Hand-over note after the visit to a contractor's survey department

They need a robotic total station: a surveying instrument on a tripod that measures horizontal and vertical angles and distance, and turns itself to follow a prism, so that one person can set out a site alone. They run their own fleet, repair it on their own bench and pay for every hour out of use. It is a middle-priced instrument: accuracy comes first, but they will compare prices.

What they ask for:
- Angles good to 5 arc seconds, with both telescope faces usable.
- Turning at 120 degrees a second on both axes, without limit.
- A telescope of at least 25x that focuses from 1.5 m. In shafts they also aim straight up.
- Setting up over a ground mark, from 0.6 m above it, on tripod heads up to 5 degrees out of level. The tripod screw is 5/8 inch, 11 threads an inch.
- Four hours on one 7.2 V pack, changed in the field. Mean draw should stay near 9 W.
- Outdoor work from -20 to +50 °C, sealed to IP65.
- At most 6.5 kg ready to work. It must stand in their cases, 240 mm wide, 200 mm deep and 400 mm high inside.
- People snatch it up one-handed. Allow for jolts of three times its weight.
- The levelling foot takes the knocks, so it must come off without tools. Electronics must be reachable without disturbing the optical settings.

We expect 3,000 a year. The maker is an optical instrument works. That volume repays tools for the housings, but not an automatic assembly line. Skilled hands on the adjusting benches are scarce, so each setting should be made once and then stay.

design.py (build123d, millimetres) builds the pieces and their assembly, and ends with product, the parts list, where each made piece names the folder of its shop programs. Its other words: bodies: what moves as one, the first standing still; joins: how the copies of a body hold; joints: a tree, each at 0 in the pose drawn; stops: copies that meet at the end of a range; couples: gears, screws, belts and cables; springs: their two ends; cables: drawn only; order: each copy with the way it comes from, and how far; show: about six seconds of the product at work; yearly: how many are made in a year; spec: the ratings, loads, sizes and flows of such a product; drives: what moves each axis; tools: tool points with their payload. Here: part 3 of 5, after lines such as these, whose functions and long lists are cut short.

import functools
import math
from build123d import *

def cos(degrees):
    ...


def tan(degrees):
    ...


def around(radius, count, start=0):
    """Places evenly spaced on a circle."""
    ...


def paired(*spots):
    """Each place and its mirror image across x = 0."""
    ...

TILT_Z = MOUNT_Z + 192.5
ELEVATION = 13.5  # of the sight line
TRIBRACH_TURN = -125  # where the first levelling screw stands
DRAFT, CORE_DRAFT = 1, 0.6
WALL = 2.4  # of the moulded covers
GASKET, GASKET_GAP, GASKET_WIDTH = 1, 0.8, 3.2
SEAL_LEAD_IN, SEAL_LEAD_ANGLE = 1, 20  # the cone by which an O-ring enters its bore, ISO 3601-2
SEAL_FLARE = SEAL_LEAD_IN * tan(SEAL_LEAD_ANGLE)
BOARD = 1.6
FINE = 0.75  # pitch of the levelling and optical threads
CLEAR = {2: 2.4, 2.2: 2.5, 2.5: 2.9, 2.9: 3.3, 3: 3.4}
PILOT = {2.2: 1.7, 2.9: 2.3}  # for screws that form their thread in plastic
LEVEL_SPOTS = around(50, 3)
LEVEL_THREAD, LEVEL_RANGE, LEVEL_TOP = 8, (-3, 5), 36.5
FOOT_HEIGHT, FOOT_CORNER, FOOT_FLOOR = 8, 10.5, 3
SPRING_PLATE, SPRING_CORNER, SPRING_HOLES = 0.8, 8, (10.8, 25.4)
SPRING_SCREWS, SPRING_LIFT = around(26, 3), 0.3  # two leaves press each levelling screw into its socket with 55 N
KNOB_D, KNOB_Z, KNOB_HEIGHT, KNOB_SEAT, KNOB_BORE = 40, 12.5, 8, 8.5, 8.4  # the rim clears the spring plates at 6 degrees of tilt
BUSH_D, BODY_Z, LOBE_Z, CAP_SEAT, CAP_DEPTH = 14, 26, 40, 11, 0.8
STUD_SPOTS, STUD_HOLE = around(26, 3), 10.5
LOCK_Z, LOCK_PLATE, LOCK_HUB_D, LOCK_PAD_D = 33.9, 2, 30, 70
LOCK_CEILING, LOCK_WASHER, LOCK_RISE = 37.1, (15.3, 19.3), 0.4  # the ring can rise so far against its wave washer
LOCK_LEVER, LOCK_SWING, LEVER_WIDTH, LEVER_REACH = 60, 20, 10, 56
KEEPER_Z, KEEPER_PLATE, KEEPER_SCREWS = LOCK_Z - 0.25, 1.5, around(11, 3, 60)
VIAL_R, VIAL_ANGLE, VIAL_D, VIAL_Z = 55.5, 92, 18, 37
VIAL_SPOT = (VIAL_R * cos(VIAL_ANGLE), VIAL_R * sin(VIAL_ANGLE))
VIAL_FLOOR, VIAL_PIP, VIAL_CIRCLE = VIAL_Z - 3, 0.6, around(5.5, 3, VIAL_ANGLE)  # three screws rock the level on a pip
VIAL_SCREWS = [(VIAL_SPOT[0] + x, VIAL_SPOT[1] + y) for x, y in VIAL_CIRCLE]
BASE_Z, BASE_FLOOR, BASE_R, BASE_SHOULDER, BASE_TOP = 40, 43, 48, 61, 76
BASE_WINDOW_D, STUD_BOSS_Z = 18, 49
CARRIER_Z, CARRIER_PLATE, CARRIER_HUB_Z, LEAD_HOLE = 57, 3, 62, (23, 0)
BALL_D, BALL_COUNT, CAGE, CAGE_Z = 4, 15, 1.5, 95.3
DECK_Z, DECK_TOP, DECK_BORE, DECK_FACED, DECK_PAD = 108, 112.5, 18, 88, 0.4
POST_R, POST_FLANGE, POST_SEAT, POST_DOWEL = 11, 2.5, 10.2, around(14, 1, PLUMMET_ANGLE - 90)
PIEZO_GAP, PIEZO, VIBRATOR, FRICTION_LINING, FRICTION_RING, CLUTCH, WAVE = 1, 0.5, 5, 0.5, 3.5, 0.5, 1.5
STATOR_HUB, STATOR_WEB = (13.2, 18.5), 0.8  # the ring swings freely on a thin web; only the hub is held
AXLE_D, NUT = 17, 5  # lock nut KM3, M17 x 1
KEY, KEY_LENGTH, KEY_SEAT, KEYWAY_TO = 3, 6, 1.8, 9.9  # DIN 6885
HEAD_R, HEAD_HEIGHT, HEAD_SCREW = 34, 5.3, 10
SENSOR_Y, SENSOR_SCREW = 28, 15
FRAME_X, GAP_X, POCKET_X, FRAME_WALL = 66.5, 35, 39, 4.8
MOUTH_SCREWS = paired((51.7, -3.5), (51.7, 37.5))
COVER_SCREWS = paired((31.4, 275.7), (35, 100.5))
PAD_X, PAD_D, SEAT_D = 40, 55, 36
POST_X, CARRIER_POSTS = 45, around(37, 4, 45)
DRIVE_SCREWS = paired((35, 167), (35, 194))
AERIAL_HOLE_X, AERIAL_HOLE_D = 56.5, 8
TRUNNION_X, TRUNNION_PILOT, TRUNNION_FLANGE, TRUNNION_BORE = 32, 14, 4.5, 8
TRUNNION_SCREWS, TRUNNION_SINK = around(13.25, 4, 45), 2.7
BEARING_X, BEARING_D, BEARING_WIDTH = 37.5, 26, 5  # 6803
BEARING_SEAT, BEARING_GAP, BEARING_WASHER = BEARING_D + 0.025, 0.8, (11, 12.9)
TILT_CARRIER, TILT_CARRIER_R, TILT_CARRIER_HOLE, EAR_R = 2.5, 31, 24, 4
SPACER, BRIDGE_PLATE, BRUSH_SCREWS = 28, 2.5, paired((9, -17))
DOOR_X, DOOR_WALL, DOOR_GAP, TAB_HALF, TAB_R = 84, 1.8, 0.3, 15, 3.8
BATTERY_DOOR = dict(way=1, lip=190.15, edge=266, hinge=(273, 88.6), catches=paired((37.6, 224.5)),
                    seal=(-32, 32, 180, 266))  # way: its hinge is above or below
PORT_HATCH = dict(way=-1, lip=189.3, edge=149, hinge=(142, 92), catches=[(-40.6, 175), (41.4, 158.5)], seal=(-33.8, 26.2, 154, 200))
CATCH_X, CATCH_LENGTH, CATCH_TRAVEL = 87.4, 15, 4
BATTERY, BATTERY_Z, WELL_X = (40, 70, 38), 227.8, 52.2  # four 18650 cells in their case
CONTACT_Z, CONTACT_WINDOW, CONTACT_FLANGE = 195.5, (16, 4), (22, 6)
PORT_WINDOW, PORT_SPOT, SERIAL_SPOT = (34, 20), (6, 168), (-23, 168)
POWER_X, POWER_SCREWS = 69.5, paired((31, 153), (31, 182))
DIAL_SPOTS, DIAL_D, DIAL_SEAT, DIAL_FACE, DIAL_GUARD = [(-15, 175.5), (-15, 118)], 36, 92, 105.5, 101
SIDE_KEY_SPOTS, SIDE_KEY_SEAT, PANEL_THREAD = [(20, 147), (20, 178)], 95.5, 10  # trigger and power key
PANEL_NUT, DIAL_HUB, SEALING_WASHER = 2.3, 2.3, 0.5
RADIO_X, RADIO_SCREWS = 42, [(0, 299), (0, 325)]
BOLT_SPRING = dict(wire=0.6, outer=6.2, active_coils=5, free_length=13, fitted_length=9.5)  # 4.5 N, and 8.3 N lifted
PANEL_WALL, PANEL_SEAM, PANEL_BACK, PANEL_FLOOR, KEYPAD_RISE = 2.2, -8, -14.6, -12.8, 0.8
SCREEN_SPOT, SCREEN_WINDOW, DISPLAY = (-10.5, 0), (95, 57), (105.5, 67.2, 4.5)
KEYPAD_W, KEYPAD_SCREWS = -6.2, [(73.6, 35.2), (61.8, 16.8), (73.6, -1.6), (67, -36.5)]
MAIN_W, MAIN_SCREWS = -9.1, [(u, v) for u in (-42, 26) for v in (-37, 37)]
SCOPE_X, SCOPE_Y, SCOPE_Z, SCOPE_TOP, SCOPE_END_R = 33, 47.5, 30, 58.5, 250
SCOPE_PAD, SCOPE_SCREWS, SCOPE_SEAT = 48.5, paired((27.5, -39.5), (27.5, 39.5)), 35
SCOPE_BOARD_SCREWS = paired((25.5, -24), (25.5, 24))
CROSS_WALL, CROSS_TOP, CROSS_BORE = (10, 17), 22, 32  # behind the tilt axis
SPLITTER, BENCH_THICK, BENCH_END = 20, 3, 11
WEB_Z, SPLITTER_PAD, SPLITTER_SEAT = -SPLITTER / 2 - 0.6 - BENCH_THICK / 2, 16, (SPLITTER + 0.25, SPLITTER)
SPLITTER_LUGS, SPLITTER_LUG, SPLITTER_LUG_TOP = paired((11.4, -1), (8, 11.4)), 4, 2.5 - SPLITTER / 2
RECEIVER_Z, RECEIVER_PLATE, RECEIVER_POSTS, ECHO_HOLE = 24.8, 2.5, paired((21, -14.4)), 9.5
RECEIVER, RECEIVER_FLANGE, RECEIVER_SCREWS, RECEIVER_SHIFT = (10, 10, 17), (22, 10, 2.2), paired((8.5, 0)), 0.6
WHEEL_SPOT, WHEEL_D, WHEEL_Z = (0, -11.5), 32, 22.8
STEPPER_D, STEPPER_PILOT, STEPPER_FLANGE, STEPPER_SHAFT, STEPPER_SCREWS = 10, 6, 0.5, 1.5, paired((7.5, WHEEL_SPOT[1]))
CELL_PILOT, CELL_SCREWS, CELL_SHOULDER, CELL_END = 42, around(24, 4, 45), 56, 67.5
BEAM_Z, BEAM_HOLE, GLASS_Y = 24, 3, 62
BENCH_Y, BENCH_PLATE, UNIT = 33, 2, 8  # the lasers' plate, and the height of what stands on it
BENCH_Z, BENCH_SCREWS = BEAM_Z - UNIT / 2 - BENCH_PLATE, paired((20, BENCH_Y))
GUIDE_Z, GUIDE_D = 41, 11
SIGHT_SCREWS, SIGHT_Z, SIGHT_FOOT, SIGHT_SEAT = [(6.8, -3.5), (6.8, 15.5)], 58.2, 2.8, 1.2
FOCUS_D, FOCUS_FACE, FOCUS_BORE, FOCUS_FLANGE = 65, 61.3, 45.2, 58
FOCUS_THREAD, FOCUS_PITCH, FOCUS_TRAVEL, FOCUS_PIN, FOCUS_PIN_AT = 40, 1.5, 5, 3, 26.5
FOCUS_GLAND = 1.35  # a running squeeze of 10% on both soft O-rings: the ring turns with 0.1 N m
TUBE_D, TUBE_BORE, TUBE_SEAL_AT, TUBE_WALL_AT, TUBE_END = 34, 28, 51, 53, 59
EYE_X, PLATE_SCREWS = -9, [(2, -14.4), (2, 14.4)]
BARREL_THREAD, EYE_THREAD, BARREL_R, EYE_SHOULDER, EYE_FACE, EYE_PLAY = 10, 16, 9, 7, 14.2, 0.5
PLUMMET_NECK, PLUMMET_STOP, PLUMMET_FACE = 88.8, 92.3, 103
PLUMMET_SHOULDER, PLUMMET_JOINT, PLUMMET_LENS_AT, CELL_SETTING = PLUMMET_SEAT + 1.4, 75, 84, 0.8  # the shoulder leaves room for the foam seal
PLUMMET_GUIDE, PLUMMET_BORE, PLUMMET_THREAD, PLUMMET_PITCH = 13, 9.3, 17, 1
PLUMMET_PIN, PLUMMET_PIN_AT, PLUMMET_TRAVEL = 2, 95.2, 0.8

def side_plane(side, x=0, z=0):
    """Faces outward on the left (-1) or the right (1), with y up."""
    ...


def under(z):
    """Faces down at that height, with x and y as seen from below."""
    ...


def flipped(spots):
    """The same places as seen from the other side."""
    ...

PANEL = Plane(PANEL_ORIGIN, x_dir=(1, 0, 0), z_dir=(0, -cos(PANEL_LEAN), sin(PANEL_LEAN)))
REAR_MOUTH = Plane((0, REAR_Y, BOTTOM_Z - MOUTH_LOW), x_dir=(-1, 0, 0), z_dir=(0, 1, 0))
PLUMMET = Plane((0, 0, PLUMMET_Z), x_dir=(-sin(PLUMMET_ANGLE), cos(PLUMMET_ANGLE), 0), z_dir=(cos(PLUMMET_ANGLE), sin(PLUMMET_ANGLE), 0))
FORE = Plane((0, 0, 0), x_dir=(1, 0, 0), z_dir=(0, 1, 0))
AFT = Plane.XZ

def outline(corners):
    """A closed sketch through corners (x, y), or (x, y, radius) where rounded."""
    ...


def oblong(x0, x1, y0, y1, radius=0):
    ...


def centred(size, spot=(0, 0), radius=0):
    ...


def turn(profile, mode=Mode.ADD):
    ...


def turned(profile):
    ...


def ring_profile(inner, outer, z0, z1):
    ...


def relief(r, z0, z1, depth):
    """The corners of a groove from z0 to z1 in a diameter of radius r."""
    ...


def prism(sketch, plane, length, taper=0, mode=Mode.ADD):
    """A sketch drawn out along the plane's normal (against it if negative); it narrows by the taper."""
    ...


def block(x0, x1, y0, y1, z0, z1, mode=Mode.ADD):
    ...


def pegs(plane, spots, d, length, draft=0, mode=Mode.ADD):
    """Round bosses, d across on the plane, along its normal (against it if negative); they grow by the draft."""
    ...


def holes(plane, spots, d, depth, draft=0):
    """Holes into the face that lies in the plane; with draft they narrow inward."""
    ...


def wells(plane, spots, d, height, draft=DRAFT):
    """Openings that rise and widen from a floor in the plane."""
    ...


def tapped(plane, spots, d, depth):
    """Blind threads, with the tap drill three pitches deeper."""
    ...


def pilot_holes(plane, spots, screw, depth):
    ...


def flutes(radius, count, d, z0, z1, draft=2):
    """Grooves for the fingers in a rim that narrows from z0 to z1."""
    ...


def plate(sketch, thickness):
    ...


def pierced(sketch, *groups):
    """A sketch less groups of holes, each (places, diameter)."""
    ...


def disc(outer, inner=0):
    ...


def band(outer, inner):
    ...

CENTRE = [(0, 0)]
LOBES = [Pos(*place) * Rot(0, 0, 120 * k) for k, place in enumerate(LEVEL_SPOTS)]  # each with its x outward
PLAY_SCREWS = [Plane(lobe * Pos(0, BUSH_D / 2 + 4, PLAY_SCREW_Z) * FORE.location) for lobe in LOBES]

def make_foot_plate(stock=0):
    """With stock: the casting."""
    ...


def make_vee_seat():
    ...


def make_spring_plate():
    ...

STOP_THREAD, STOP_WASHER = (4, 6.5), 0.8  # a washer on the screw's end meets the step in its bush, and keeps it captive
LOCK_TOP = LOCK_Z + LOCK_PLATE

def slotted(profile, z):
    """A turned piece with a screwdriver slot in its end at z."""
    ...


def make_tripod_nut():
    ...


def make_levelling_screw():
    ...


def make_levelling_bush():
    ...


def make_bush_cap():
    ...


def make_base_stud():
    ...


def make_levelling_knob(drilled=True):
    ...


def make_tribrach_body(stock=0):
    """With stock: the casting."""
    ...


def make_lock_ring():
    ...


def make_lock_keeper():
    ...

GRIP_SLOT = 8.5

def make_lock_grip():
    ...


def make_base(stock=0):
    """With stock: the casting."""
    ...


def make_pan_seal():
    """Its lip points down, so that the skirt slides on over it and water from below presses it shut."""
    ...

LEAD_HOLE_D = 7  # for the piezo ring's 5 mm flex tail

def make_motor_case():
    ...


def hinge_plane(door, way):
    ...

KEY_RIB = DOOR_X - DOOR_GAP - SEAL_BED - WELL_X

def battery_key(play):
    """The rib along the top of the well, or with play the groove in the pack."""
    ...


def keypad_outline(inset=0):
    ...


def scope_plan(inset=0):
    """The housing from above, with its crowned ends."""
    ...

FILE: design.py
def make_scope_body(stock=0):
    """With stock: the casting. Its inside is."""
    middle = Plane.XY.offset(WEB_Z)
    columns = [centred((13.6, 8), (x + math.copysign(2.8, x), y), 3.9) for x, y in SCOPE_BOARD_SCREWS]
    columns += [centred((14, 14), (x + math.copysign(2.8, x), y + math.copysign(2.8, y)), 4.2) for x, y in SCOPE_SCREWS]
    with BuildPart() as body:
        for way in (-1, 1):
            prism(scope_plan(), Plane.XY, way * (SCOPE_Z + stock), DRAFT)
        with BuildPart():  # pads for the objective cell and the focus ring
            pegs(FORE.offset(-SCOPE_PAD - 2), CENTRE, FOCUS_FLANGE, 2 * SCOPE_PAD + 4)
            for way in (-1, 1):
                tip = way * (SCOPE_PAD + stock)
                face = [(tip, -32), (tip + way * stock * 1.2, 0), (tip, 32)] if stock else [(tip, -32), (tip, 32)]
                prism(outline([*face, (way * 60, 32), (way * 60, -32)]), Plane.YZ.offset(-40), 80, mode=Mode.SUBTRACT)
        for way in (-1, 1):
            reach = way * 45
            with BuildPart(mode=Mode.SUBTRACT):
                prism(scope_plan(3.8), middle, reach, -DRAFT)
                for side in (-1, 1):
                    prism(centred((12, 38), (side * 32.5, 0), 2), middle, reach, DRAFT, Mode.SUBTRACT)
                for column in columns:
                    prism(column, middle, reach, DRAFT, Mode.SUBTRACT)
                top = way * CROSS_TOP
                prism(oblong(-40, 40, -CROSS_WALL[1] - 0.9, -CROSS_WALL[0] - 1), middle, top - middle.origin.Z, DRAFT, Mode.SUBTRACT)
                prism(oblong(-40, 40, -CROSS_WALL[1], BENCH_END), middle, way * BENCH_THICK / 2, 3, Mode.SUBTRACT)
                for lug in SPLITTER_LUGS:
                    rise = SPLITTER_LUG_TOP - WEB_Z if way > 0 else -BENCH_THICK / 2
                    prism(centred((SPLITTER_LUG,) * 2, lug, 0.6), middle, rise, 3, Mode.SUBTRACT)
                for x, y in BENCH_SCREWS:  # posts for the lasers' plate, each with a rib to the wall
                    rise = BENCH_Z - 2 - middle.origin.Z if way > 0 else -BENCH_THICK / 2
                    for rib in (centred((7.8, 7.8), (x, y), 3.8), centred((20, 3.4), (x + math.copysign(10, x), y - 1.3))):
                        prism(rib, middle, rise, DRAFT, Mode.SUBTRACT)
        pegs(Plane.XY.offset(BENCH_Z + stock), BENCH_SCREWS, 6.4 - 2 * stock * tan(3), -2 - stock, 3)
        pegs(Plane.XY.offset(RECEIVER_Z + stock), RECEIVER_POSTS, 5.2 - 2 * stock * tan(3), CROSS_TOP - RECEIVER_Z - stock, 3)
        prism(centred((SPLITTER_PAD,) * 2, radius=1), middle, stock - SPLITTER / 2 - WEB_Z, 3)
        if stock:
            return body.part
        add(box((*SPLITTER_SEAT, 4), -SPLITTER / 2), mode=Mode.SUBTRACT)
        tapped(Plane.XY.offset(RECEIVER_Z), RECEIVER_POSTS, 2.5, 6.5)
        holes(FORE.offset(SCOPE_PAD), CENTRE, CELL_PILOT, 8)
        holes(FORE.offset(SCOPE_PAD), CELL_SCREWS, 2, 8)
        holes(FORE.offset(SCOPE_PAD), [(0, -BEAM_Z)], BEAM_HOLE, 8)
        holes(AFT.offset(SCOPE_PAD), CENTRE, FOCUS_BORE, 8)
        holes(AFT.offset(SCOPE_PAD), CENTRE, FOCUS_BORE + 2 * SEAL_FLARE, SEAL_LEAD_IN + 0.1, SEAL_LEAD_ANGLE)
        wells(AFT.offset(CROSS_WALL[1]), CENTRE, TUBE_D + 4, 3, 0)
        holes(AFT.offset(CROSS_WALL[1]), CENTRE, CROSS_BORE, 7)
        holes(Plane.XY.offset(CROSS_TOP), [(0, -TUBE_SCREW)], 3, 7)
        tapped(Plane.XY.offset(BENCH_Z), BENCH_SCREWS, 2.5, 5)
        for side in (-1, 1):
            seat = side_plane(side, TRUNNION_X)
            wells(seat, CENTRE, SEAT_D, 2, 0)
            holes(seat, CENTRE, TRUNNION_PILOT, 6.5)
            tapped(seat, TRUNNION_SCREWS, 2.5, 7)
        for rim in (Plane.XY.offset(SCOPE_Z), under(-SCOPE_Z)):
            tapped(rim, SCOPE_SCREWS + SCOPE_BOARD_SCREWS, 2.5, 6)
    return body.part


TUBE_SCREW, TUBE_SPOT = 14.3, CROSS_BORE / 2 - 0.5  # behind the tilt axis; its tip bears on a flat spot


def bench_outline():
    """Carries both lasers, their combiner and the reference receiver."""
    with BuildSketch() as shape:
        with Locations((0, BENCH_Y)):
            SlotCenterToCenter(2 * BENCH_SCREWS[1][0], UNIT)
        add(oblong(-5, 5, 14, BENCH_Y, 1))
    return pierced(shape.sketch, (BENCH_SCREWS, CLEAR[2.5]))


def make_laser_bench():
    return plate(bench_outline(), BENCH_PLATE)


def receiver_bench_outline():
    """Bridges the splitters, and carries the ranging receiver and the grey wheel's motor."""
    (_, y), (reach, _) = RECEIVER_POSTS
    half = [(reach + 3.6, y - 3.6, 3.5), (reach + 3.6, y + 3.6, 3.5), (11.8, y + 3.6, 2), (11.8, 7.5, 2)]
    shape = outline(half + [(-u, v, radius) for u, v, radius in reversed(half)])
    return pierced(shape, (RECEIVER_POSTS, CLEAR[2.5]), (CENTRE, ECHO_HOLE), ([WHEEL_SPOT], STEPPER_PILOT + 0.2))


def make_receiver_bench():
    return plate(pierced(receiver_bench_outline(), (RECEIVER_SCREWS + STEPPER_SCREWS, 2)), RECEIVER_PLATE)


def scope_cover_form(inset=0):
    """The dome of a telescope cover, or the room in it."""
    rim = SCOPE_Z + GASKET_GAP
    sections = []
    for x, crown in ((-SCOPE_X - 1, 1), (0, 0), (SCOPE_X + 1, 1)):
        end, top = SCOPE_Y - 0.5 - 2.3 * crown - inset, SCOPE_TOP - 1.2 * crown - inset
        with BuildSketch(Plane.YZ.offset(x)) as side:
            with BuildLine():
                Line((-end - 0.6, rim - 4), (end + 0.6, rim - 4))
                for way in (-1, 1):
                    RadiusArc((way * (end + 0.6), rim - 4), (way * (end - 5.5), top - 2), way * -160)
                ThreePointArc((5.5 - end, top - 2), (0, top), (end - 5.5, top - 2))
            make_face()
            fillet(side.vertices().group_by(Axis.Y)[-1], 10 - inset)
        sections.append(side.sketch)
    half = SCOPE_X - 0.5 - inset
    with BuildPart() as form:
        loft(sections)
        with BuildSketch() as front:
            with BuildLine():
                Line((-half - 0.2, rim - 5), (half + 0.2, rim - 5))
                for way in (-1, 1):
                    RadiusArc((way * (half + 0.2), rim - 5), (way * (half - 4), 62), way * -220)
                Line((4 - half, 62), (half - 4, 62))
            make_face()
        prism(front.sketch, Plane.XZ.offset(-60), 120, mode=Mode.INTERSECT)
        flanks = form.faces().sort_by(Axis.X)
        fillet([e for f in (flanks[0], flanks[-1]) for e in f.edges() if e.center().Z > rim - 3], 4.2 - inset)
        split(bisect_by=Plane.XY.offset(rim - inset / 2))
    return form.part


def guide_window():
    with BuildPart() as opening:
        pegs(FORE.offset(40), [(0, -GUIDE_Z)], GUIDE_D, 15, 0.6)
    return opening.part


def scope_cover(top):
    seat, wall = Plane.XY.offset(SCOPE_SEAT), 2
    with BuildPart() as cover:
        add(scope_cover_form())
        with BuildPart(mode=Mode.SUBTRACT):
            add(scope_cover_form(wall))
            pegs(Plane.XY.offset(SCOPE_Z + GASKET_GAP), SCOPE_SCREWS, 8.6, 30, DRAFT, Mode.SUBTRACT)
        for x, y in SCOPE_SCREWS:  # notches in the corners for the screws
            prism(Pos(x, y) * Rot(0, 0, math.degrees(math.atan2(y, x))) * oblong(-2.7, 10, -2.7, 2.7, 2.65), seat, 28, -DRAFT, Mode.SUBTRACT)
        pegs(Plane.XY.offset(SCOPE_Z), SCOPE_SCREWS, 4.7, GASKET_GAP)  # they limit the gasket's squeeze
        holes(seat, SCOPE_SCREWS, CLEAR[2.5], 5)
        if top:
            with BuildPart():  # a level pad for the sight
                prism(oblong(-3.4, 10.6, -8.5, 20.5, 1), Plane.XY.offset(SIGHT_Z), -1.6, -5)
            prism(oblong(-3.4, 10.6, -8.5, 20.5, 1), Plane.XY.offset(SIGHT_Z), 2, -5, Mode.SUBTRACT)
            pegs(under(SIGHT_Z - 7.6), flipped(SIGHT_SCREWS), 4.8, -6.6, DRAFT)
            pilot_holes(Plane.XY.offset(SIGHT_Z), SIGHT_SCREWS, 2.2, 6)
            add(guide_window(), mode=Mode.SUBTRACT)
    return cover.part


def make_top_cover():
    return scope_cover(True)


def make_bottom_cover():
    return scope_cover(False)


def scope_gasket_outline():
    with BuildSketch() as shape:
        add(scope_plan(0.7))
        add(outline([(x * (SCOPE_X - 3.8 - a), y * (SCOPE_Y - 5 - b), 1) for x, y, order in ((1, 1, 1), (-1, 1, -1), (-1, -1, 1), (1, -1, -1))
                     for a, b in ((0, 9), (7, 9), (7, 0))[::order]]), mode=Mode.SUBTRACT)
    return pierced(shape.sketch, (SCOPE_SCREWS, 4.8))


def make_scope_gasket():
    return plate(scope_gasket_outline(), GASKET)


SIGHT_BORE, SIGHT_AXIS, SIGHT_TOP, SIGHT_ENDS = 3, 4.3, 7.2, (-8, 20)


def make_sight():
    with BuildPart() as sight:
        prism(oblong(-3, 10.2, *SIGHT_ENDS, 1), Plane.XY, SIGHT_FOOT, 3)
        prism(oblong(-2.8, 3, SIGHT_ENDS[0] + 0.2, SIGHT_ENDS[1] - 0.2, 0.6), Plane.XY.offset(SIGHT_FOOT), SIGHT_TOP - SIGHT_FOOT, 2)
        holes(Plane.XY.offset(SIGHT_SEAT), SIGHT_SCREWS, CLEAR[2.2], SIGHT_SEAT)
        wells(Plane.XY.offset(SIGHT_SEAT), SIGHT_SCREWS, 4.4, SIGHT_FOOT)
        for plane in (AFT.offset(-SIGHT_ENDS[0]), FORE.offset(SIGHT_ENDS[1])):
            holes(plane, [(0, SIGHT_AXIS * plane.y_dir.Z)], SIGHT_BORE, (SIGHT_ENDS[1] - SIGHT_ENDS[0]) / 2, 0.6)
    return sight.part


# Objective and focus lens give f 215, and 30x with the eyepiece. The light passes 20 mm of glass in the splitter and 36 mm in the Porro set.
# The lens then stands 15.5 behind the tilt axis for infinity and 22.3 for 1.3 m, with 1.5 mm of travel to spare at each end.
# The objective end, along the sight line
OBJECTIVE_D, OBJECTIVE_SEAT, OBJECTIVE_EDGE, LENS_THREAD, GLASS_D = 40, 47.5, 4.5, 42, 54
LENS_RING_AT = OBJECTIVE_SEAT + OBJECTIVE_EDGE
OBJECTIVE_CELL = [(19, SCOPE_PAD - 2.5), (CELL_PILOT / 2 - 0.02, SCOPE_PAD - 2.5, 0.3),
                  (CELL_PILOT / 2 - 0.02, SCOPE_PAD), (29, SCOPE_PAD, 0.3), (29, CELL_END, 0.8),
                  (GLASS_D / 2 + 0.2, CELL_END, 0.4), (GLASS_D / 2 + 0.2, GLASS_Y),
                  (26.3, GLASS_Y), (26.3, CELL_SHOULDER), (LENS_THREAD / 2, CELL_SHOULDER),
                  *relief(LENS_THREAD / 2, LENS_RING_AT + 0.8, LENS_RING_AT - 0.5, -0.2)[:3],
                  (OBJECTIVE_D / 2 + 0.03, LENS_RING_AT - 0.5), (OBJECTIVE_D / 2 + 0.03, OBJECTIVE_SEAT), (19, OBJECTIVE_SEAT)]
LENS_RING = [(19, 0), (LENS_THREAD / 2, 0, 0.4), (LENS_THREAD / 2, 3.8, 0.4), (19, 3.8)]


def make_objective_cell():
    with BuildPart() as cell:
        turn(OBJECTIVE_CELL)
        shoulder = Plane.XY.offset(CELL_SHOULDER)
        holes(shoulder, CELL_SCREWS, CLEAR[2], CELL_SHOULDER - SCOPE_PAD)
        holes(shoulder, [(0, -BEAM_Z)], BEAM_HOLE, CELL_SHOULDER - SCOPE_PAD)
    return cell.part


def make_lens_ring():
    return slotted(LENS_RING, 3.8)


# The eyepiece end, as distances behind the tilt axis
FOCUS_TUBE = [(0, TUBE_WALL_AT), (TUBE_BORE / 2, TUBE_WALL_AT), (TUBE_BORE / 2, CROSS_WALL[0] + 1, 0.3),
              (CROSS_BORE / 2 - 0.02, CROSS_WALL[0] + 1, 0.3), (CROSS_BORE / 2 - 0.02, CROSS_WALL[1]),
              (TUBE_D / 2 - 0.02, CROSS_WALL[1], 0.3), *relief(TUBE_D / 2 - 0.02, TUBE_SEAL_AT - 1, TUBE_SEAL_AT + 1, FOCUS_GLAND - 0.02),
              (TUBE_D / 2 - 0.02, 56), (20, 56), (20, TUBE_END, 0.3), (0, TUBE_END)]
FOCUS_SLEEVE = [(FOCUS_THREAD / 2, 31), (22.5, 31, 0.6), *relief(22.5, 45.2, 47.2, 22.5 + FOCUS_GLAND - FOCUS_BORE / 2),
                (22.5, SCOPE_PAD + 0.1), (FOCUS_FLANGE / 2, SCOPE_PAD + 0.1, 0.3), (FOCUS_FLANGE / 2, 55.9, 0.3),
                (TUBE_D / 2, 55.9, 0.35), (TUBE_D / 2, 47), (FOCUS_THREAD / 2 + 0.1, 47), (FOCUS_THREAD / 2 + 0.1, 44), (FOCUS_THREAD / 2, 44)]
NUT_START, NUT_THREAD = FOCUS_PIN_AT - 3, (30.5, 41)
FOCUS_NUT = [(TUBE_D / 2, NUT_START, 0.3), (19, NUT_START, 0.3), (19, NUT_THREAD[0]), (FOCUS_THREAD / 2, NUT_THREAD[0], 0.6),
             (FOCUS_THREAD / 2, NUT_THREAD[1], 0.9), (TUBE_D / 2, NUT_THREAD[1], 0.3)]
FOCUS_LENS_D, FOCUS_LENS_AT, FOCUS_LENS_EDGE = 14, 19, 3
CARRIER_START, CARRIER_SEAT, CARRIER_END = FOCUS_LENS_AT - 0.5, FOCUS_LENS_AT + FOCUS_LENS_EDGE, 34
LENS_CARRIER = [(FOCUS_LENS_D / 2 + 0.03, CARRIER_START, 0.3), (TUBE_BORE / 2 - 0.02, CARRIER_START, 0.4), (TUBE_BORE / 2 - 0.02, CARRIER_END, 0.4),
                (8, CARRIER_END), (8, CARRIER_SEAT + 1.5), (6, CARRIER_SEAT + 1.5), (6, CARRIER_SEAT), (FOCUS_LENS_D / 2 + 0.03, CARRIER_SEAT)]
SLOT_PLAY = 0.06


def on_top(radius):
    """Faces along y at that distance from a turned piece's axis; places on it are (x, -z)."""
    return FORE.offset(radius)


def guide_slot(radius, pin, z, travel):
    """Its ends stop the pin."""
    with BuildSketch(on_top(radius)) as slot:
        with Locations((0, -z)):
            SlotCenterToCenter(2 * travel, pin + SLOT_PLAY, rotation=90)
    extrude(slot.sketch, -4, mode=Mode.SUBTRACT)


def make_focus_tube():
    end = Plane.XY.offset(TUBE_END)
    with BuildPart() as tube:
        turn(FOCUS_TUBE)
        holes(end, [(EYE_X, 0)], BARREL_THREAD, TUBE_END - TUBE_WALL_AT)
        tapped(end, PLATE_SCREWS, 2, 3.8)
        wells(on_top(TUBE_SPOT), [(0, -TUBE_SCREW)], 3.1, 2, 0)
        guide_slot(TUBE_D / 2, FOCUS_PIN, FOCUS_PIN_AT, FOCUS_TRAVEL)
    return tube.part


def make_focus_sleeve():
    return turned(FOCUS_SLEEVE)


def pinned(profile, pin, z, depth=20):
    """A turned piece with a hole for a pin in its top wall, or if deep enough in both."""
    with BuildPart() as piece:
        turn(profile)
        holes(on_top(20), [(0, -z)], pin, depth)
    return piece.part


def make_focus_nut():
    return pinned(FOCUS_NUT, FOCUS_PIN, FOCUS_PIN_AT)


def make_lens_carrier():
    """A spring plunger opposite the pin keeps it on one side of its bore."""
    return pinned(LENS_CARRIER, FOCUS_PIN, FOCUS_PIN_AT, 40)


def make_focus_ring():
    r, start = FOCUS_D / 2, SCOPE_PAD + 0.5
    bore = FOCUS_FLANGE / 2 + 0.05
    with BuildPart() as ring:
        turn([(bore + 0.12, start), (r, start), (r - 0.4, FOCUS_FACE, -1.5), (bore - 0.4, FOCUS_FACE), (bore - 0.28, 55.9), (bore + 0.03, 55.9)])
        flutes(r + 3.2, 32, 7.6, start, FOCUS_FACE)
    return ring.part


def make_rear_plate():
    face = Plane.XY.offset(FOCUS_FACE)
    with BuildPart() as rear:
        pegs(Plane.XY.offset(TUBE_END), CENTRE, 56.4, FOCUS_FACE - TUBE_END, -3)
        pegs(face, [(EYE_X, 0)], 30, 1.2, -25)
        for way in (-1, 1):  # guards for the eyepiece
            with BuildPart():
                turn([(24.4, FOCUS_FACE), (27.9, FOCUS_FACE), (27.4, FOCUS_FACE + 5, -0.8), (24.9, FOCUS_FACE + 5, -0.8)])
                prism(centred((12.4, 16), (5, way * 24)), face, 6, 4, Mode.INTERSECT)
        wells(Plane.XY.offset(TUBE_END), [(EYE_X, 0)], 2 * BARREL_R + 0.6, 1.5, 2)
        wells(Plane.XY.offset(TUBE_END + 1.5), [(EYE_X, 0)], 26, 3, 3)
        wells(Plane.XY.offset(TUBE_END + 1), PLATE_SCREWS, 4.4, 4, 2)
        holes(Plane.XY.offset(TUBE_END + 1), PLATE_SCREWS, CLEAR[2], 1)
    return rear.part


# Eyepieces of telescope and plummet share their barrel, from the face that it is screwed into
RETICLE_D, RETICLE_AT, RETICLE_SEAT, RETICLE_CELL_D = 7, 1.5, 1, 10
# The reticle's cell is turned until the hair is plumb, and centred and held by four set screws, once the barrel is screwed home.
RETICLE_CELL = [(3, RETICLE_SEAT), (RETICLE_CELL_D / 2, RETICLE_SEAT, 0.2), (RETICLE_CELL_D / 2, 4.2, 0.2),
                (RETICLE_D / 2 + 0.03, 4.2), (RETICLE_D / 2 + 0.03, RETICLE_AT), (3, RETICLE_AT)]
RETICLE_SCREWS = [Plane(Rot(0, 0, 45 + 90 * k) * side_plane(1, BARREL_R, 2.3).location) for k in range(4)]
EYEPIECE_BARREL = [(3.2, -5), (BARREL_THREAD / 2, -5, 0.5), *relief(BARREL_THREAD / 2, -1.3, 0, 0.6)[:3],
                   (BARREL_R, 0), *relief(BARREL_R, 4.2, 6.2, 1.15), (BARREL_R, EYE_SHOULDER, 0.3),
                   *relief(EYE_THREAD / 2, EYE_SHOULDER, EYE_SHOULDER + 1.3, 0.6)[1:], (EYE_THREAD / 2, 11.2, 0.5),
                   (5.3, 11.2), (5.3, RETICLE_SEAT), (3.2, RETICLE_SEAT)]


def make_eyepiece_barrel():
    with BuildPart() as barrel:
        turn(EYEPIECE_BARREL)
        for plane in RETICLE_SCREWS:
            holes(plane, CENTRE, 2, 4.5)
    return barrel.part


def make_reticle_cell():
    return slotted(RETICLE_CELL, RETICLE_CELL[2][1])


def seal_seat(step, mouth):
    """The bore that runs on a barrel's O-ring, with its lead-in."""
    return [(BARREL_R + 0.08, step), (BARREL_R + 0.12, mouth + SEAL_LEAD_IN), (BARREL_R + 0.12 + SEAL_FLARE, mouth)]


def ring_bore(start, step, face, d, threaded):
    """From the face inward: the thread, or its core as moulded; then the seat of the O-ring."""
    core = (d - FINE) / 2
    thread = [(d / 2, face), (d / 2, step)] if threaded else [(core, face), (core + 0.1, step)]
    return [*thread, *seal_seat(step, start)]


def eye_ring(rim, count, groove, threaded):
    """A ring that screws on the barrel and carries the eyepiece."""
    step = EYE_SHOULDER + EYE_PLAY
    with BuildPart() as ring:
        turn([*rim, *ring_bore(3.5, step, EYE_FACE, EYE_THREAD, threaded)])
        flutes(rim[0][0] + groove / 2 - 0.4, count, groove, 3.5, 16, 1.5)
    return ring.part


def make_dioptre_ring(threaded=True):
    return eye_ring([(12.5, 3.5), (12, 15.5, -0.8), (9.9, 15.5), (9.7, EYE_FACE)], 20, 2.4, threaded)


def make_plummet_knob(threaded=True):
    return eye_ring([(11, 3.5), (10.4, EYE_FACE, -0.5)], 10, 2.4, threaded)


# The plummet, as distances from the pan axis
PLUMMET_LENS_D, PLUMMET_CELL_SPAN, COLLAR_NECK_D, COLLAR_THREADS = 7, (PLUMMET_LENS_AT - 1.3, PLUMMET_LENS_AT + 2.7), 13, (88.5, 97)
PLUMMET_TUBE_END = PLUMMET_CELL_SPAN[0] - CELL_SETTING - 0.1
PLUMMET_TUBE = [(3, 5.2), (BARREL_THREAD / 2, 5.2, 0.5), *relief(BARREL_THREAD / 2, POST_SEAT - 1.3, POST_SEAT, 0.6)[:3],
                (6, POST_SEAT), (6, PLUMMET_JOINT), *relief(BARREL_THREAD / 2, PLUMMET_JOINT, PLUMMET_JOINT + 1.3, 0.6)[1:],
                (BARREL_THREAD / 2, PLUMMET_TUBE_END, 0.5), (3, PLUMMET_TUBE_END)]
PLUMMET_CELL = [(3, PLUMMET_CELL_SPAN[0]), *[(BARREL_THREAD / 2, z, 0.5) for z in PLUMMET_CELL_SPAN],
                (PLUMMET_LENS_D / 2 + 0.03, PLUMMET_CELL_SPAN[1]), (PLUMMET_LENS_D / 2 + 0.03, PLUMMET_LENS_AT), (3, PLUMMET_LENS_AT)]
PLUMMET_SEAL_AT = PLUMMET_STOP - 1.7
PLUMMET_COLLAR = [(BARREL_THREAD / 2, PLUMMET_JOINT), (COLLAR_NECK_D / 2, PLUMMET_JOINT, 0.4), (COLLAR_NECK_D / 2, PLUMMET_SHOULDER),
                  (BARREL_R, PLUMMET_SHOULDER, 0.3), *relief(BARREL_R, PLUMMET_SEAL_AT - 1, PLUMMET_SEAL_AT + 1, 1.05),
                  (BARREL_R, PLUMMET_STOP, 0.2), (PLUMMET_GUIDE / 2 - 0.02, PLUMMET_STOP), (PLUMMET_GUIDE / 2 - 0.02, PLUMMET_FACE, 0.3),
                  (BARREL_THREAD / 2, PLUMMET_FACE), *relief(BARREL_THREAD / 2, *COLLAR_THREADS[::-1], (BARREL_THREAD - PLUMMET_BORE) / 2)]
PLUMMET_NUT_SPAN = (PLUMMET_PIN_AT - 2, PLUMMET_PIN_AT + 2.2)
PLUMMET_NUT = [(r, z, 0.5 if r > 7 else 0.2) for r, z in ring_profile(PLUMMET_GUIDE / 2, PLUMMET_THREAD / 2, *PLUMMET_NUT_SPAN)]
SLIDE_LENS_D, SLIDE_LENS_AT = 6, 92.5
PLUMMET_SLIDE = [(SLIDE_LENS_D / 2 + 0.03, 90), (PLUMMET_BORE / 2 - 0.015, 90, 0.3), (PLUMMET_BORE / 2 - 0.015, PLUMMET_PIN_AT + 1.9, 0.3),
                 (2.5, PLUMMET_PIN_AT + 1.9), (2.5, SLIDE_LENS_AT), (SLIDE_LENS_D / 2 + 0.03, SLIDE_LENS_AT)]
RING_START, RING_THREAD_END, RING_SEAL_SEAT = PLUMMET_NECK + 0.4, 99, PLUMMET_FACE - 1.2


def make_plummet_tube():
    return turned(PLUMMET_TUBE)


def make_plummet_cell():
    return slotted(PLUMMET_CELL, PLUMMET_CELL_SPAN[0])


def make_plummet_collar():
    with BuildPart() as collar:
        turn(PLUMMET_COLLAR)
        guide_slot(PLUMMET_GUIDE / 2, PLUMMET_PIN, PLUMMET_PIN_AT, PLUMMET_TRAVEL)
    return collar.part


def make_plummet_nut():
    return pinned(PLUMMET_NUT, PLUMMET_PIN, PLUMMET_PIN_AT)


def make_plummet_slide():
    return pinned(PLUMMET_SLIDE, PLUMMET_PIN, PLUMMET_PIN_AT)


def make_plummet_ring(threaded=True):
    """Turns in place between the collar's shoulder and the eyepiece barrel, and drives the nut."""
    start, face, lip = RING_START, PLUMMET_FACE - 0.1, RING_SEAL_SEAT - 1.4
    major, core, bore = PLUMMET_THREAD / 2, (PLUMMET_THREAD - PLUMMET_PITCH) / 2, PLUMMET_GUIDE / 2 + 0.15
    thread = [(core, RING_THREAD_END), (major, RING_THREAD_END), (major, PLUMMET_STOP)] if threaded else [(core + 0.1, PLUMMET_STOP)]
    with BuildPart() as ring:
        turn([(10.6, start), (10.8, start + 8), (12, start + 8), (12.7, start), (15, start), (14.7, start + 8.4), (12, face),
              (8.35, face), (8.3, RING_SEAL_SEAT), (bore, RING_SEAL_SEAT), (bore, lip), (core, lip), *thread,
              *seal_seat(PLUMMET_STOP, start)])
        flutes(17.4, 14, 6, start, face, 1.5)
    return ring.part


# ================================================================ Circuit boards, bare
def power_board_outline():
    return oblong(-35, 35, 149, 186, 2)


def drive_board_outline():
    return oblong(-42, 42, 128, 199, 3)


def main_board_outline():
    return oblong(-46.5, 30.5, -40.5, 40.5, 2)


NOTCH_X, NOTCH_Y = 20, (7, 19)
SCOPE_BOARD, BOARD_TAB = (28.5, 28), (21, -41)


def scope_board_outline(tab=()):
    """Leads come out of the telescope through a notch in each side, so that every socket faces a cover."""
    x, y = SCOPE_BOARD
    half = [*tab, (x, -y, 2), (x, NOTCH_Y[0], 1), (NOTCH_X, NOTCH_Y[0], 2), (NOTCH_X, NOTCH_Y[1], 2), (x, NOTCH_Y[1], 1), (x, y, 2)]
    return outline(half + [(-u, v, radius) for u, v, radius in reversed(half)])


def ranging_board_outline():
    """Receiver and motor stand in its window, so that the receiver is set with the board running."""
    (x, y), neck = [size / 2 + RECEIVER_SHIFT + 0.9 for size in RECEIVER_FLANGE[:2]], STEPPER_D / 2 + 1.3
    half = [(neck, WHEEL_SPOT[1] - neck, 3), (neck, -y, 1), (x, -y, 2), (x, y, 2)]
    window = outline(half + [(-u, v, radius) for u, v, radius in reversed(half)])
    return band(scope_board_outline([(*BOARD_TAB, 2), (BOARD_TAB[0], -SCOPE_BOARD[1], 2)]), window)


# Where the looms plug in: x and y on the board, the socket's series, and on top (1) or underneath (-1)
PLUGS = {
    "Power board": {"battery": (0, 181, "PH", 1), "drive": (9, 154.5, "PH", 1), "main": (-11, 153.5, "GH", 1), "serial": (21, 154, "GH flat", -1),
                    "power key": (21, 153.5, "GH", 1)},
    "Drive board": {"main": (-29, 132.5, "GH", 1), "pan head 1": (-17, 132.5, "GH", 1), "pan head 2": (4, 132.5, "GH", 1),
                    "tilt encoder": (15.5, 132.5, "GH", 1), "tilt sensor": (27, 132.5, "GH", 1),
                    "supply": (-35, 180, "PH", 1), "side cover": (-37, 145, "GH", 1),
                    "telescope": (37, 180, "GH", 1), "pan motor": (-14, 193.5, "flex", 1), "tilt motor": (14, 193.5, "flex", 1)},
    "Main board": {"power": (-12, -34, "GH", 1), "drive": (10, -34, "GH", 1), "radio": (-31, -34, "GH", 1),
                   "keypad": (24, -14, "GH", 1), "display": (-37, -8, "GH", 1)},
    "Keypad board": {"main": (51.5, 22, "GH flat", -1)},
    "Ranging board": {"slip ring": (22, 0, "GH", 1), "tracking": (13, 13, "GH", 1), "laser": (-3, 23, "GH", 1), "reference": (-14, 23, "GH", 1),
                      "receiver": (-22, 0, "GH", 1), "guide light": (12, 23, "GH", 1), "attenuator": (23, -13, "GH", 1)},
    "Tracking board": {"ranging": (-12, 13, "GH", 1), "camera": (16, -7, "GH", 1), "laser": (-14, 23, "GH", 1)},
}
SOCKET_HEIGHT = {"GH": 3.6, "GH flat": 2, "PH": 5.7, "flex": 1}  # at which the lead enters the socket
USB_A_SPOT, USB_MINI_SPOT = (-1, 164.5), (-15, 168)
BOARD_HOLE = {2.2: 2.4, 2.5: 2.7, 3: 3.2}


def bare_board(shape, screws, screw):
    return plate(pierced(shape, (screws, BOARD_HOLE[screw])), BOARD)


def make_power_board():
    return bare_board(power_board_outline(), POWER_SCREWS, 2.2)


def make_drive_board():
    return bare_board(drive_board_outline(), DRIVE_SCREWS, 3)


def make_main_board():
    return bare_board(main_board_outline(), flipped(MAIN_SCREWS), 2.2)


def make_keypad_board():
    return bare_board(keypad_outline(), KEYPAD_SCREWS, 2.2)


def make_ranging_board():
    return bare_board(ranging_board_outline(), SCOPE_BOARD_SCREWS, 2.5)


def make_tracking_board():
    return bare_board(scope_board_outline(), SCOPE_BOARD_SCREWS, 2.5)


def make_bolt_spring():
    """The coil's envelope"""
    return turned(ring_profile(BOLT_SPRING["outer"] / 2 - BOLT_SPRING["wire"], BOLT_SPRING["outer"] / 2, 0, BOLT_SPRING["fitted_length"]))


# ================================================================ Bought parts, to their catalogue sizes
def hexagon(across_flats):
    return outline(around(across_flats / 2 / cos(30), 6))


def cross_recess(z, d):
    for size in ((d, d / 4), (d / 4, d)):
        prism(centred(size), Plane.XY.offset(z), -0.4 * d, mode=Mode.SUBTRACT)


@functools.cache
def cap_screw(d, length):
    """ISO 4762"""
    head, key = {2: (3.8, 1.5), 2.5: (4.5, 2), 3: (5.5, 2.5)}[d]
    with BuildPart() as screw:
        turn([(0, -length), (d / 2, -length, 0.12 * d), (d / 2, 0), (head / 2, 0), (head / 2, d, 0.09 * d), (0, d)])
        prism(hexagon(key), Plane.XY.offset(d), -0.55 * d, mode=Mode.SUBTRACT)
    return screw.part


@functools.cache
def pan_screw(d, length):
    """ISO 7045, or a pan-head screw for plastics in the sizes 2.2 and 2.9"""
    head, high = {2: (4, 1.6), 2.2: (4.2, 1.8), 2.5: (5, 2.1), 2.9: (5.5, 2.4), 3: (5.6, 2.4)}[d]
    tip = [(0.1 * d, -length), (d / 2, 0.8 * d - length)] if d in PILOT else [(d / 2, -length, 0.12 * d)]
    with BuildPart() as screw:
        turn([(0, -length), *tip, (d / 2, 0), (head / 2, 0), (head / 2, high, -0.55 * high), (0, high)])
        cross_recess(high, d)
    return screw.part


def countersunk_screw():
    """ISO 10642 M3 x 8"""
    with BuildPart() as screw:
        turn([(0, -8), (1.5, -8, 0.3), (1.5, -1.86), (3.36, 0), (0, 0)])
        prism(hexagon(2), Plane.XY, -1.3, mode=Mode.SUBTRACT)
    return screw.part


def button_screw():
    """ISO 7380 M4 x 6"""
    with BuildPart() as screw:
        turn([(0, -6), (2, -6, 0.5), (2, 0), (3.8, 0), (3.8, 0.4), (2.1, 2.2, -1.5), (0, 2.2)])
        prism(hexagon(2.5), Plane.XY.offset(2.2), -1.5, mode=Mode.SUBTRACT)
    return screw.part


@functools.cache
def set_screw(d, length):
    """ISO 4026"""
    with BuildPart() as screw:
        turn([(0, -length), (d / 2, -length, 0.12 * d), (d / 2, 0), (0, 0)])
        prism(hexagon({2: 0.9, 3: 1.5}[d]), Plane.XY, -0.52 * d, mode=Mode.SUBTRACT)
    return screw.part


def spring_plunger():
    """Its ball touches z = 0; its body is 0.05 over size, for a 3 mm hole."""
    return turned([(0, -4.5), (1.525, -4.5, 0.2), (1.525, -0.5), (0.95, -0.5), (0.55, 0, -0.8), (0, 0)])


def dowel(d, length):
    return turned([(0, 0), (d / 2, 0, d / 10), (d / 2, length, d / 10), (0, length)])


def glass_disc(d, thickness):
    return turned([(0, 0), (d / 2, 0, 0.1), (d / 2, thickness, 0.1), (0, thickness)])


def washer(inner, outer, thickness):
    return turned(ring_profile(inner / 2, outer / 2, 0, thickness))


def o_ring(bore, cord):
    with BuildPart() as ring:
        Torus((bore + cord) / 2, cord / 2)
    return ring.part


def ball():
    with BuildPart() as piece:
        Sphere(BALL_D / 2)
    return piece.part


def wave_washer(inner, outer, gap, strip, waves):
    """Its crests stand 0.1 proud of the gap on each side."""
    rise = gap + 0.2 - strip
    with BuildPart() as ring:
        with BuildSketch(Plane.XZ.offset(-outer - 1)):
            with BuildLine():
                crests = [((k / waves - 1) * (outer + 1), rise * (k % 2) - 0.1) for k in range(2 * waves + 1)]
                for lift in (0, strip):
                    for a, b in zip(crests, crests[1:]):
                        Spline((a[0], a[1] + lift), (b[0], b[1] + lift), tangents=((1, 0), (1, 0)))
                for x, z in (crests[0], crests[-1]):
                    Line((x, z), (x, z + strip))
            make_face()
        extrude(amount=2 * outer + 2)
        turn(ring_profile(inner, outer, -1, gap + 1), Mode.INTERSECT)
    return ring.part


def lock_nut():
    """KM3"""
    with BuildPart() as nut:
        turn([(AXLE_D / 2, 0), (12, 0), (14, 1.2), (14, NUT, 0.3), (AXLE_D / 2, NUT)])
        with PolarLocations(14, 4):
            Box(4, 4, 3 * NUT, mode=Mode.SUBTRACT)
    return nut.part


def panel_nut():
    """M10 x 0.75"""
    return plate(band(hexagon(14), disc(PANEL_THREAD / 2)), PANEL_NUT)


def circlip():
    """DIN 471 for a 22 mm shaft"""
    return plate(band(disc(13.6, 10.5), oblong(-15, -9, -1.2, 1.2)), 1.2)


def parallel_key():
    with BuildPart() as key:
        with BuildSketch(Plane.YZ.offset(AXLE_D / 2 - KEY_SEAT)):
            SlotOverall(KEY_LENGTH, KEY, rotation=90)
        extrude(amount=KEY)
    return key.part


def lead_bush():
    r, end = LEAD_HOLE_D / 2, -CARRIER_PLATE - 0.4
    return turned([(r - 0.7, end), (r - 0.03, end), (r - 0.03, 0), (r + 0.7, 0), (r + 0.7, 0.5), (r - 0.7, 0.5, -0.4)])


def grommet():
    """Slit, to go round a lead that has its plug on; the slit is shut in the hole, and isn't drawn"""
    r = AERIAL_HOLE_D / 2
    return turned([(0.8, -4.5), (r + 0.4, -4.5, 0.6), (r + 0.4, 0), (r + 1, 0), (r + 1, 1, -0.4), (0.8, 1)])


def hex_spacer():
    with BuildPart() as spacer:
        prism(hexagon(5), Plane.XY, SPACER)
        pegs(Plane.XY, CENTRE, 3, -8)
        holes(Plane.XY.offset(SPACER), CENTRE, 3, 7)
    return spacer.part


def read_head():
    with BuildPart() as head:
        prism(pierced(centred((26, 12), radius=2), (paired((HEAD_SCREW, 0)), 2.7)), Plane.XY, 2)
        prism(centred((14, 12)), Plane.XY, HEAD_HEIGHT)
        prism(centred((10, 2.5)), Plane.XY.offset(HEAD_HEIGHT), -0.5, mode=Mode.SUBTRACT)
    return head.part


def tilt_sensor():
    with BuildPart() as sensor:
        prism(pierced(centred((38, 14), radius=3), (paired((SENSOR_SCREW, 0)), 3.2)), Plane.XY, 2)
        turn([(0, 0), (7, 0), (7, 12), (9.5, 14), (9.5, 24), (4.5, 27), (4.5, 33), (0, 33)])
    return sensor.part


def slip_rings():
    grooves = [corner for k in range(6) for corner in relief(6, 4 + 1.5 * k, 4.4 + 1.5 * k, 0.4)]
    return turned([(2.2, -6), (TRUNNION_BORE / 2 - 0.02, -6), (TRUNNION_BORE / 2 - 0.02, 0), (6, 0), *grooves, (6, 13), (2.2, 13)])


def brush_block():
    y = BRUSH_SCREWS[0][1]
    with BuildPart() as brushes:
        prism(pierced(centred((24, 8), (0, y), 1), (BRUSH_SCREWS, 2.7)), Plane.XY, 2)
        block(-6.3, 6.3, y - 4, y + 4, 0, 10.4)
        for x in (-6.3, 6):
            for k in range(6):
                block(x, x + 0.3, y + 4, 2, 1.65 + 1.5 * k, 2.25 + 1.5 * k)
    return brushes.part


CONTACT_BLADES = [(x, CONTACT_Z) for x in (-5, 0, 5)]

def battery():
    with BuildPart() as pack:
        prism(centred(BATTERY[:2], (0, BATTERY_Z), 3), Plane.XY.offset(WELL_X), BATTERY[2])
        fillet(pack.edges().group_by(Axis.Z)[-1], 2.9)
        prism(battery_key(0.4), Plane.XY.offset(WELL_X), KEY_RIB + 1, mode=Mode.SUBTRACT)
        for spot in CONTACT_BLADES:
            prism(centred((0.6, 3.4), spot), Plane.XY.offset(WELL_X), 5.5, mode=Mode.SUBTRACT)
    return pack.part


def battery_contacts():
    floor = Plane.XY.offset(WELL_X)
    with BuildPart() as contacts:
        prism(centred([size - 0.1 for size in CONTACT_WINDOW], (0, CONTACT_Z), 1), floor, -1.8)
        prism(centred(CONTACT_FLANGE, (0, CONTACT_Z), 1), floor.offset(-1.8), -2.5)
        for spot in CONTACT_BLADES:
            prism(centred((0.6, 3), spot), floor, 5)
    return contacts.part


def panel_socket(face, length):
    """Its head bears on a panel at z = 0; a nut draws it tight from behind."""
    return turned([(0, -length), (PANEL_THREAD / 2, -length, 0.5), (PANEL_THREAD / 2, 0), (7.5, 0), (7.5, 1.5, 0.4), *face])


def push_switch():
    return panel_socket([(5.5, 1.5), (5.5, 3.2, -1.2), (0, 3.4)], 13)


def jog_encoder():
    with BuildPart() as body:
        prism(centred((13, 13), radius=1), Plane.XY.offset(-WALL), -7)
        pegs(Plane.XY.offset(-WALL), CENTRE, PANEL_THREAD, WALL + 2.6)
        holes(Plane.XY.offset(2.6), CENTRE, 6.05, 8.3)
    return body.part


def jog_shaft():
    with BuildPart() as shaft:
        pegs(Plane.XY.offset(-5.6), CENTRE, 6, 15.7)
        block(1.5, 4, -4, 4, 2.9, 11, Mode.SUBTRACT)
    return shaft.part


def radio_module():
    (_, low), (_, high) = RADIO_SCREWS
    with BuildPart() as radio:
        prism(pierced(oblong(-13, 13, low - 4, high + 3.5, 2), (RADIO_SCREWS, 2.4)), Plane.XY, 1.2)
        prism(oblong(-11, 11, low + 4, high - 4), Plane.XY, 4.5)
    return radio.part


def box(size, z=0, spot=(0, 0)):
    with BuildPart() as piece:
        prism(centred(size[:2], spot), Plane.XY.offset(z), size[2])
    return piece.part


def lens(d, edge, front, back=0):
    """Its rim stands on z = 0; front and back are the heights of its faces, negative if hollow."""
    clear = d / 2 - 1
    with BuildPart() as glass:
        with BuildSketch(Plane.XZ):
            with BuildLine():
                Polyline((clear, 0), (d / 2, 0), (d / 2, edge), (clear, edge))
                TangentArc((0, edge + front), (clear, edge), tangent=(1, 0))
                if back:
                    TangentArc((0, -back), (clear, 0), tangent=(1, 0))
                else:
                    Line((0, 0), (clear, 0))
                Line((0, -back), (0, edge + front))
            make_face()
        revolve(axis=Axis.Z)
    return glass.part


def wedge_prism(size):
    """A right-angle prism with its square faces on z = 0 and toward +y."""
    with BuildPart() as glass:
        prism(outline([(-size / 2, 0), (size / 2, 0), (size / 2, size)]), Plane.YZ.offset(-size / 2), size)
    return glass.part


def porro_set():
    """Two small prisms cemented on a large one. Light enters on the axis and leaves beside it at z = 0; the rim finds the tube's bore."""
    size, half = -EYE_X, -EYE_X / 2
    with BuildPart() as glass:
        prism(outline([(half, half), (-half, half + size), (-half - size, half)]), Plane.XY, -size)
        prism(outline([(-half, -size), (half, -size), (half, 0)]), Plane.YZ.offset(-half), size)
        prism(outline([(half, -size), (half, 0), (-half, 0)]), Plane.YZ.offset(-half), -size)
        pegs(Plane.XY, CENTRE, TUBE_BORE - 0.1, -size, mode=Mode.INTERSECT)
    return glass.part


def eyepiece():
    return turned([(0, -7.5), (5, -7.5), (5, -2.3), (EYE_THREAD / 2, -2.3), (EYE_THREAD / 2, 0), (9.5, 0), (9.5, 0.8), (5, 0.8), (4, -1), (0, -0.7)])


def circular_level():
    with BuildPart() as level:
        turn([(0, 0), (VIAL_D / 2, 0), (VIAL_D / 2, 7, 0.8), (6.5, 7), (6.5, 6.4), (0, 6.8)])
        holes(under(0), flipped(VIAL_CIRCLE), 2, 4)
    return level.part


def on_bench(size, x, y):
    return box((*size, UNIT), BENCH_Z + BENCH_PLATE, (x, y))


def ranging_receiver():
    """The holes of its flange are oversize."""
    with BuildPart() as receiver:
        prism(pierced(centred(RECEIVER_FLANGE[:2], radius=2), (RECEIVER_SCREWS, 2 + 2 * RECEIVER_SHIFT)), Plane.XY, RECEIVER_FLANGE[2])
        prism(centred(RECEIVER[:2]), Plane.XY, RECEIVER[2])
        wells(Plane.XY, CENTRE, 8, 1, 0)
    return receiver.part


def stepper():
    with BuildPart() as motor:
        prism(pierced(centred((19.4, 4.6), WHEEL_SPOT, 2.2), (STEPPER_SCREWS, 2.2)), Plane.XY, STEPPER_FLANGE)
        pegs(Plane.XY, [WHEEL_SPOT], STEPPER_D, 10.5)
        pegs(Plane.XY, [WHEEL_SPOT], STEPPER_PILOT, -1)
        wells(Plane.XY.offset(-1), [WHEEL_SPOT], STEPPER_SHAFT + 0.05, 9, 0)
    return motor.part


def shaft_end():
    return band(disc(STEPPER_SHAFT / 2), oblong(STEPPER_SHAFT / 2 - 0.25, 2, -2, 2))


def stepper_shaft():
    with BuildPart() as shaft:
        prism(shaft_end(), Plane.XY, 3)
        pegs(Plane.XY.offset(3), CENTRE, STEPPER_SHAFT, 9.4)
    return shaft.part


def grey_wheel():
    with BuildPart() as wheel:
        prism(band(disc(2.25), shaft_end()), Plane.XY, 3)
        prism(disc(WHEEL_D / 2, 2), Plane.XY.offset(0.5), 0.3)
    return wheel.part


def guide_light():
    return turned([(0, 33), (GUIDE_D / 2 - 0.02, 33), (GUIDE_D / 2 - 0.02, 45, 0.5), (0, 45.4)])


# ================================================================ Assembly
TRIBRACH = Rot(0, 0, TRIBRACH_TURN)
LEFT, RIGHT = side_plane(-1).location, side_plane(1).location
SCOPE = Pos(0, 0, TILT_Z) * Rot(ELEVATION, 0, 0)
LEFT_AXIS, RIGHT_AXIS = side_plane(-1, 0, TILT_Z).location, side_plane(1, 0, TILT_Z).location
LEFT_SHAFT, RIGHT_SHAFT = SCOPE * LEFT, SCOPE * RIGHT
BEARINGS = (LEFT_AXIS * Pos(0, 0, BEARING_X - BEARING_GAP), RIGHT_AXIS * Pos(0, 0, BEARING_X))
FRONT, BACK = SCOPE * FORE.location, SCOPE * AFT.location
EYE = BACK * Pos(EYE_X, 0, TUBE_END)
PLUMB = PLUMMET.location
PLUMB_EYE = PLUMB * Pos(0, 0, PLUMMET_FACE)
FACE = PANEL.location
UPSIDE_DOWN, ABOUT_FACE = Rot(180, 0, 0), Rot(0, 180, 0)
MOTORS = (Pos(0, 0, CARRIER_Z), RIGHT_AXIS * Pos(0, 0, POST_X + TILT_CARRIER))  # the carriers' faces
RING_Z = PIEZO_GAP + PIEZO + VIBRATOR + FRICTION_LINING
STATOR_TOP = PIEZO_GAP + PIEZO + STATOR_WEB
ADJUSTERS = [barrel * plane.location for barrel in (EYE, PLUMB_EYE) for plane in RETICLE_SCREWS]
HEADS = ([under(DECK_Z).location * Rot(0, 0, turn_by) * Pos(0, HEAD_R) for turn_by in (90, 270)]
         + [LEFT_AXIS * Pos(0, z, PAD_X) for z in (HEAD_R, -HEAD_R)])
COVER_SEATS = [*[side * Pos(*place, FRAME_X + 3) for side in (LEFT, RIGHT) for place in COVER_SCREWS],
               *[REAR_MOUTH.location * Pos(*place, 3) for place in MOUTH_SCREWS]]
DOORS = (BATTERY_DOOR, PORT_HATCH)
HINGES = [LEFT * hinge_plane(door, way).location for door in DOORS for way in (-1, 1)]
CATCHES = [LEFT * Pos(x, y, CATCH_X) * Rot(0, 0, 180 * (x < 0)) for door in DOORS for x, y in door["catches"]]
KEYHOLES = [LEFT * Pos(x, y - 3.2 * door["way"], DOOR_X - DOOR_GAP - WALL) * UPSIDE_DOWN for door in DOORS for x, y in door["catches"]]
DIALS = [RIGHT * Pos(*spot, DIAL_SEAT) for spot in DIAL_SPOTS]
SERIAL = LEFT * Pos(*SERIAL_SPOT, DOOR_X - DOOR_GAP)
TRIGGER, POWER_KEY = [RIGHT * Pos(*spot, SIDE_KEY_SEAT) for spot in SIDE_KEY_SPOTS]
DISPLAY_W = -PANEL_WALL - GASKET_GAP - DISPLAY[2]
BRIDGE_X = POST_X + TILT_CARRIER + SPACER
POWER = LEFT * Pos(0, 0, POWER_X) * ABOUT_FACE
DRIVE = RIGHT * Pos(0, 0, POST_X)
MAIN, KEYPAD = FACE * Pos(0, 0, MAIN_W) * UPSIDE_DOWN, FACE * Pos(0, 0, KEYPAD_W - BOARD)
RANGING, TRACKING = SCOPE * Pos(0, 0, SCOPE_Z), SCOPE * ABOUT_FACE * Pos(0, 0, SCOPE_Z)
LIDS = (SCOPE, SCOPE * ABOUT_FACE)


def each_at(place, spots, z, piece, turned_over=False):
    """Copies of a piece at the places of a pattern."""
    return [place * Pos(x, y, z) * (UPSIDE_DOWN if turned_over else Pos()) * piece for x, y in spots]


def copies_at(places, piece, z=0):
    return [place * Pos(0, 0, z) * piece for place in places]


if __name__ == "__main__":
    assembly = Compound(children=[
        TRIBRACH * make_foot_plate(),  # Foot plate-1
        TRIBRACH * make_tripod_nut(),  # Tripod nut-1
        *copies_at([TRIBRACH * lobe for lobe in LOBES], make_vee_seat()),  # Vee seat
        *[TRIBRACH * Pos(0, 0, FOOT_HEIGHT + k * SPRING_PLATE) * make_spring_plate() for k in (0, 1)],  # Spring plate
        *each_at(TRIBRACH, SPRING_SCREWS, FOOT_HEIGHT + 2 * SPRING_PLATE, pan_screw(3, 8)),  # Spring plate screw
        *each_at(TRIBRACH, LEVEL_SPOTS, 0, make_levelling_screw()),  # Levelling screw
        *each_at(TRIBRACH, LEVEL_SPOTS, KNOB_Z, make_levelling_knob()),  # Levelling knob
        *each_at(TRIBRACH, LEVEL_SPOTS, LEVEL_TOP, washer(4.3, 9, STOP_WASHER)),  # Stop washer
        *each_at(TRIBRACH, LEVEL_SPOTS, LEVEL_TOP + STOP_WASHER, button_screw()),  # Stop screw
        *copies_at([TRIBRACH * lobe * Rot(0, 0, 45) for lobe in LOBES], make_levelling_bush()),  # Levelling bush
        *copies_at([TRIBRACH * plane.location for plane in PLAY_SCREWS], set_screw(3, 4), 0.02),  # Play screw
        *each_at(TRIBRACH, LEVEL_SPOTS, LOBE_Z, make_bush_cap()),  # Bush cap
        TRIBRACH * make_tribrach_body(),  # Tribrach body-1
        TRIBRACH * Pos(*VIAL_SPOT, VIAL_Z) * circular_level(),  # Circular level-1
        *each_at(TRIBRACH, VIAL_SCREWS, VIAL_FLOOR, pan_screw(2, 6), True),  # Level screw
        TRIBRACH * Pos(0, 0, LOCK_Z) * make_lock_ring(),  # Lock ring-1
        TRIBRACH * Rot(0, 0, LOCK_LEVER) * side_plane(1, LEVER_REACH - GRIP_SLOT, LOCK_Z + LOCK_PLATE / 2).location * make_lock_grip(),  # Lock grip-1
        TRIBRACH * Pos(0, 0, LOCK_TOP) * wave_washer(*LOCK_WASHER, LOCK_CEILING - LOCK_TOP, 0.5, 4),  # Lock wave washer-1
        TRIBRACH * Pos(0, 0, KEEPER_Z - KEEPER_PLATE) * make_lock_keeper(),  # Lock keeper-1
        *each_at(TRIBRACH, KEEPER_SCREWS, KEEPER_Z - KEEPER_PLATE, pan_screw(2.5, 6), True),  # Keeper screw

        TRIBRACH * make_base(),  # Base-1
        TRIBRACH * make_pan_seal(),  # Pan seal-1
        *each_at(TRIBRACH, STUD_SPOTS, 0, make_base_stud()),  # Base stud
        Pos(0, 0, BASE_FLOOR - 1.2) * glass_disc(BASE_WINDOW_D, 1.2),  # Base window-1
        TRIBRACH * make_motor_case(),  # Motor case-1
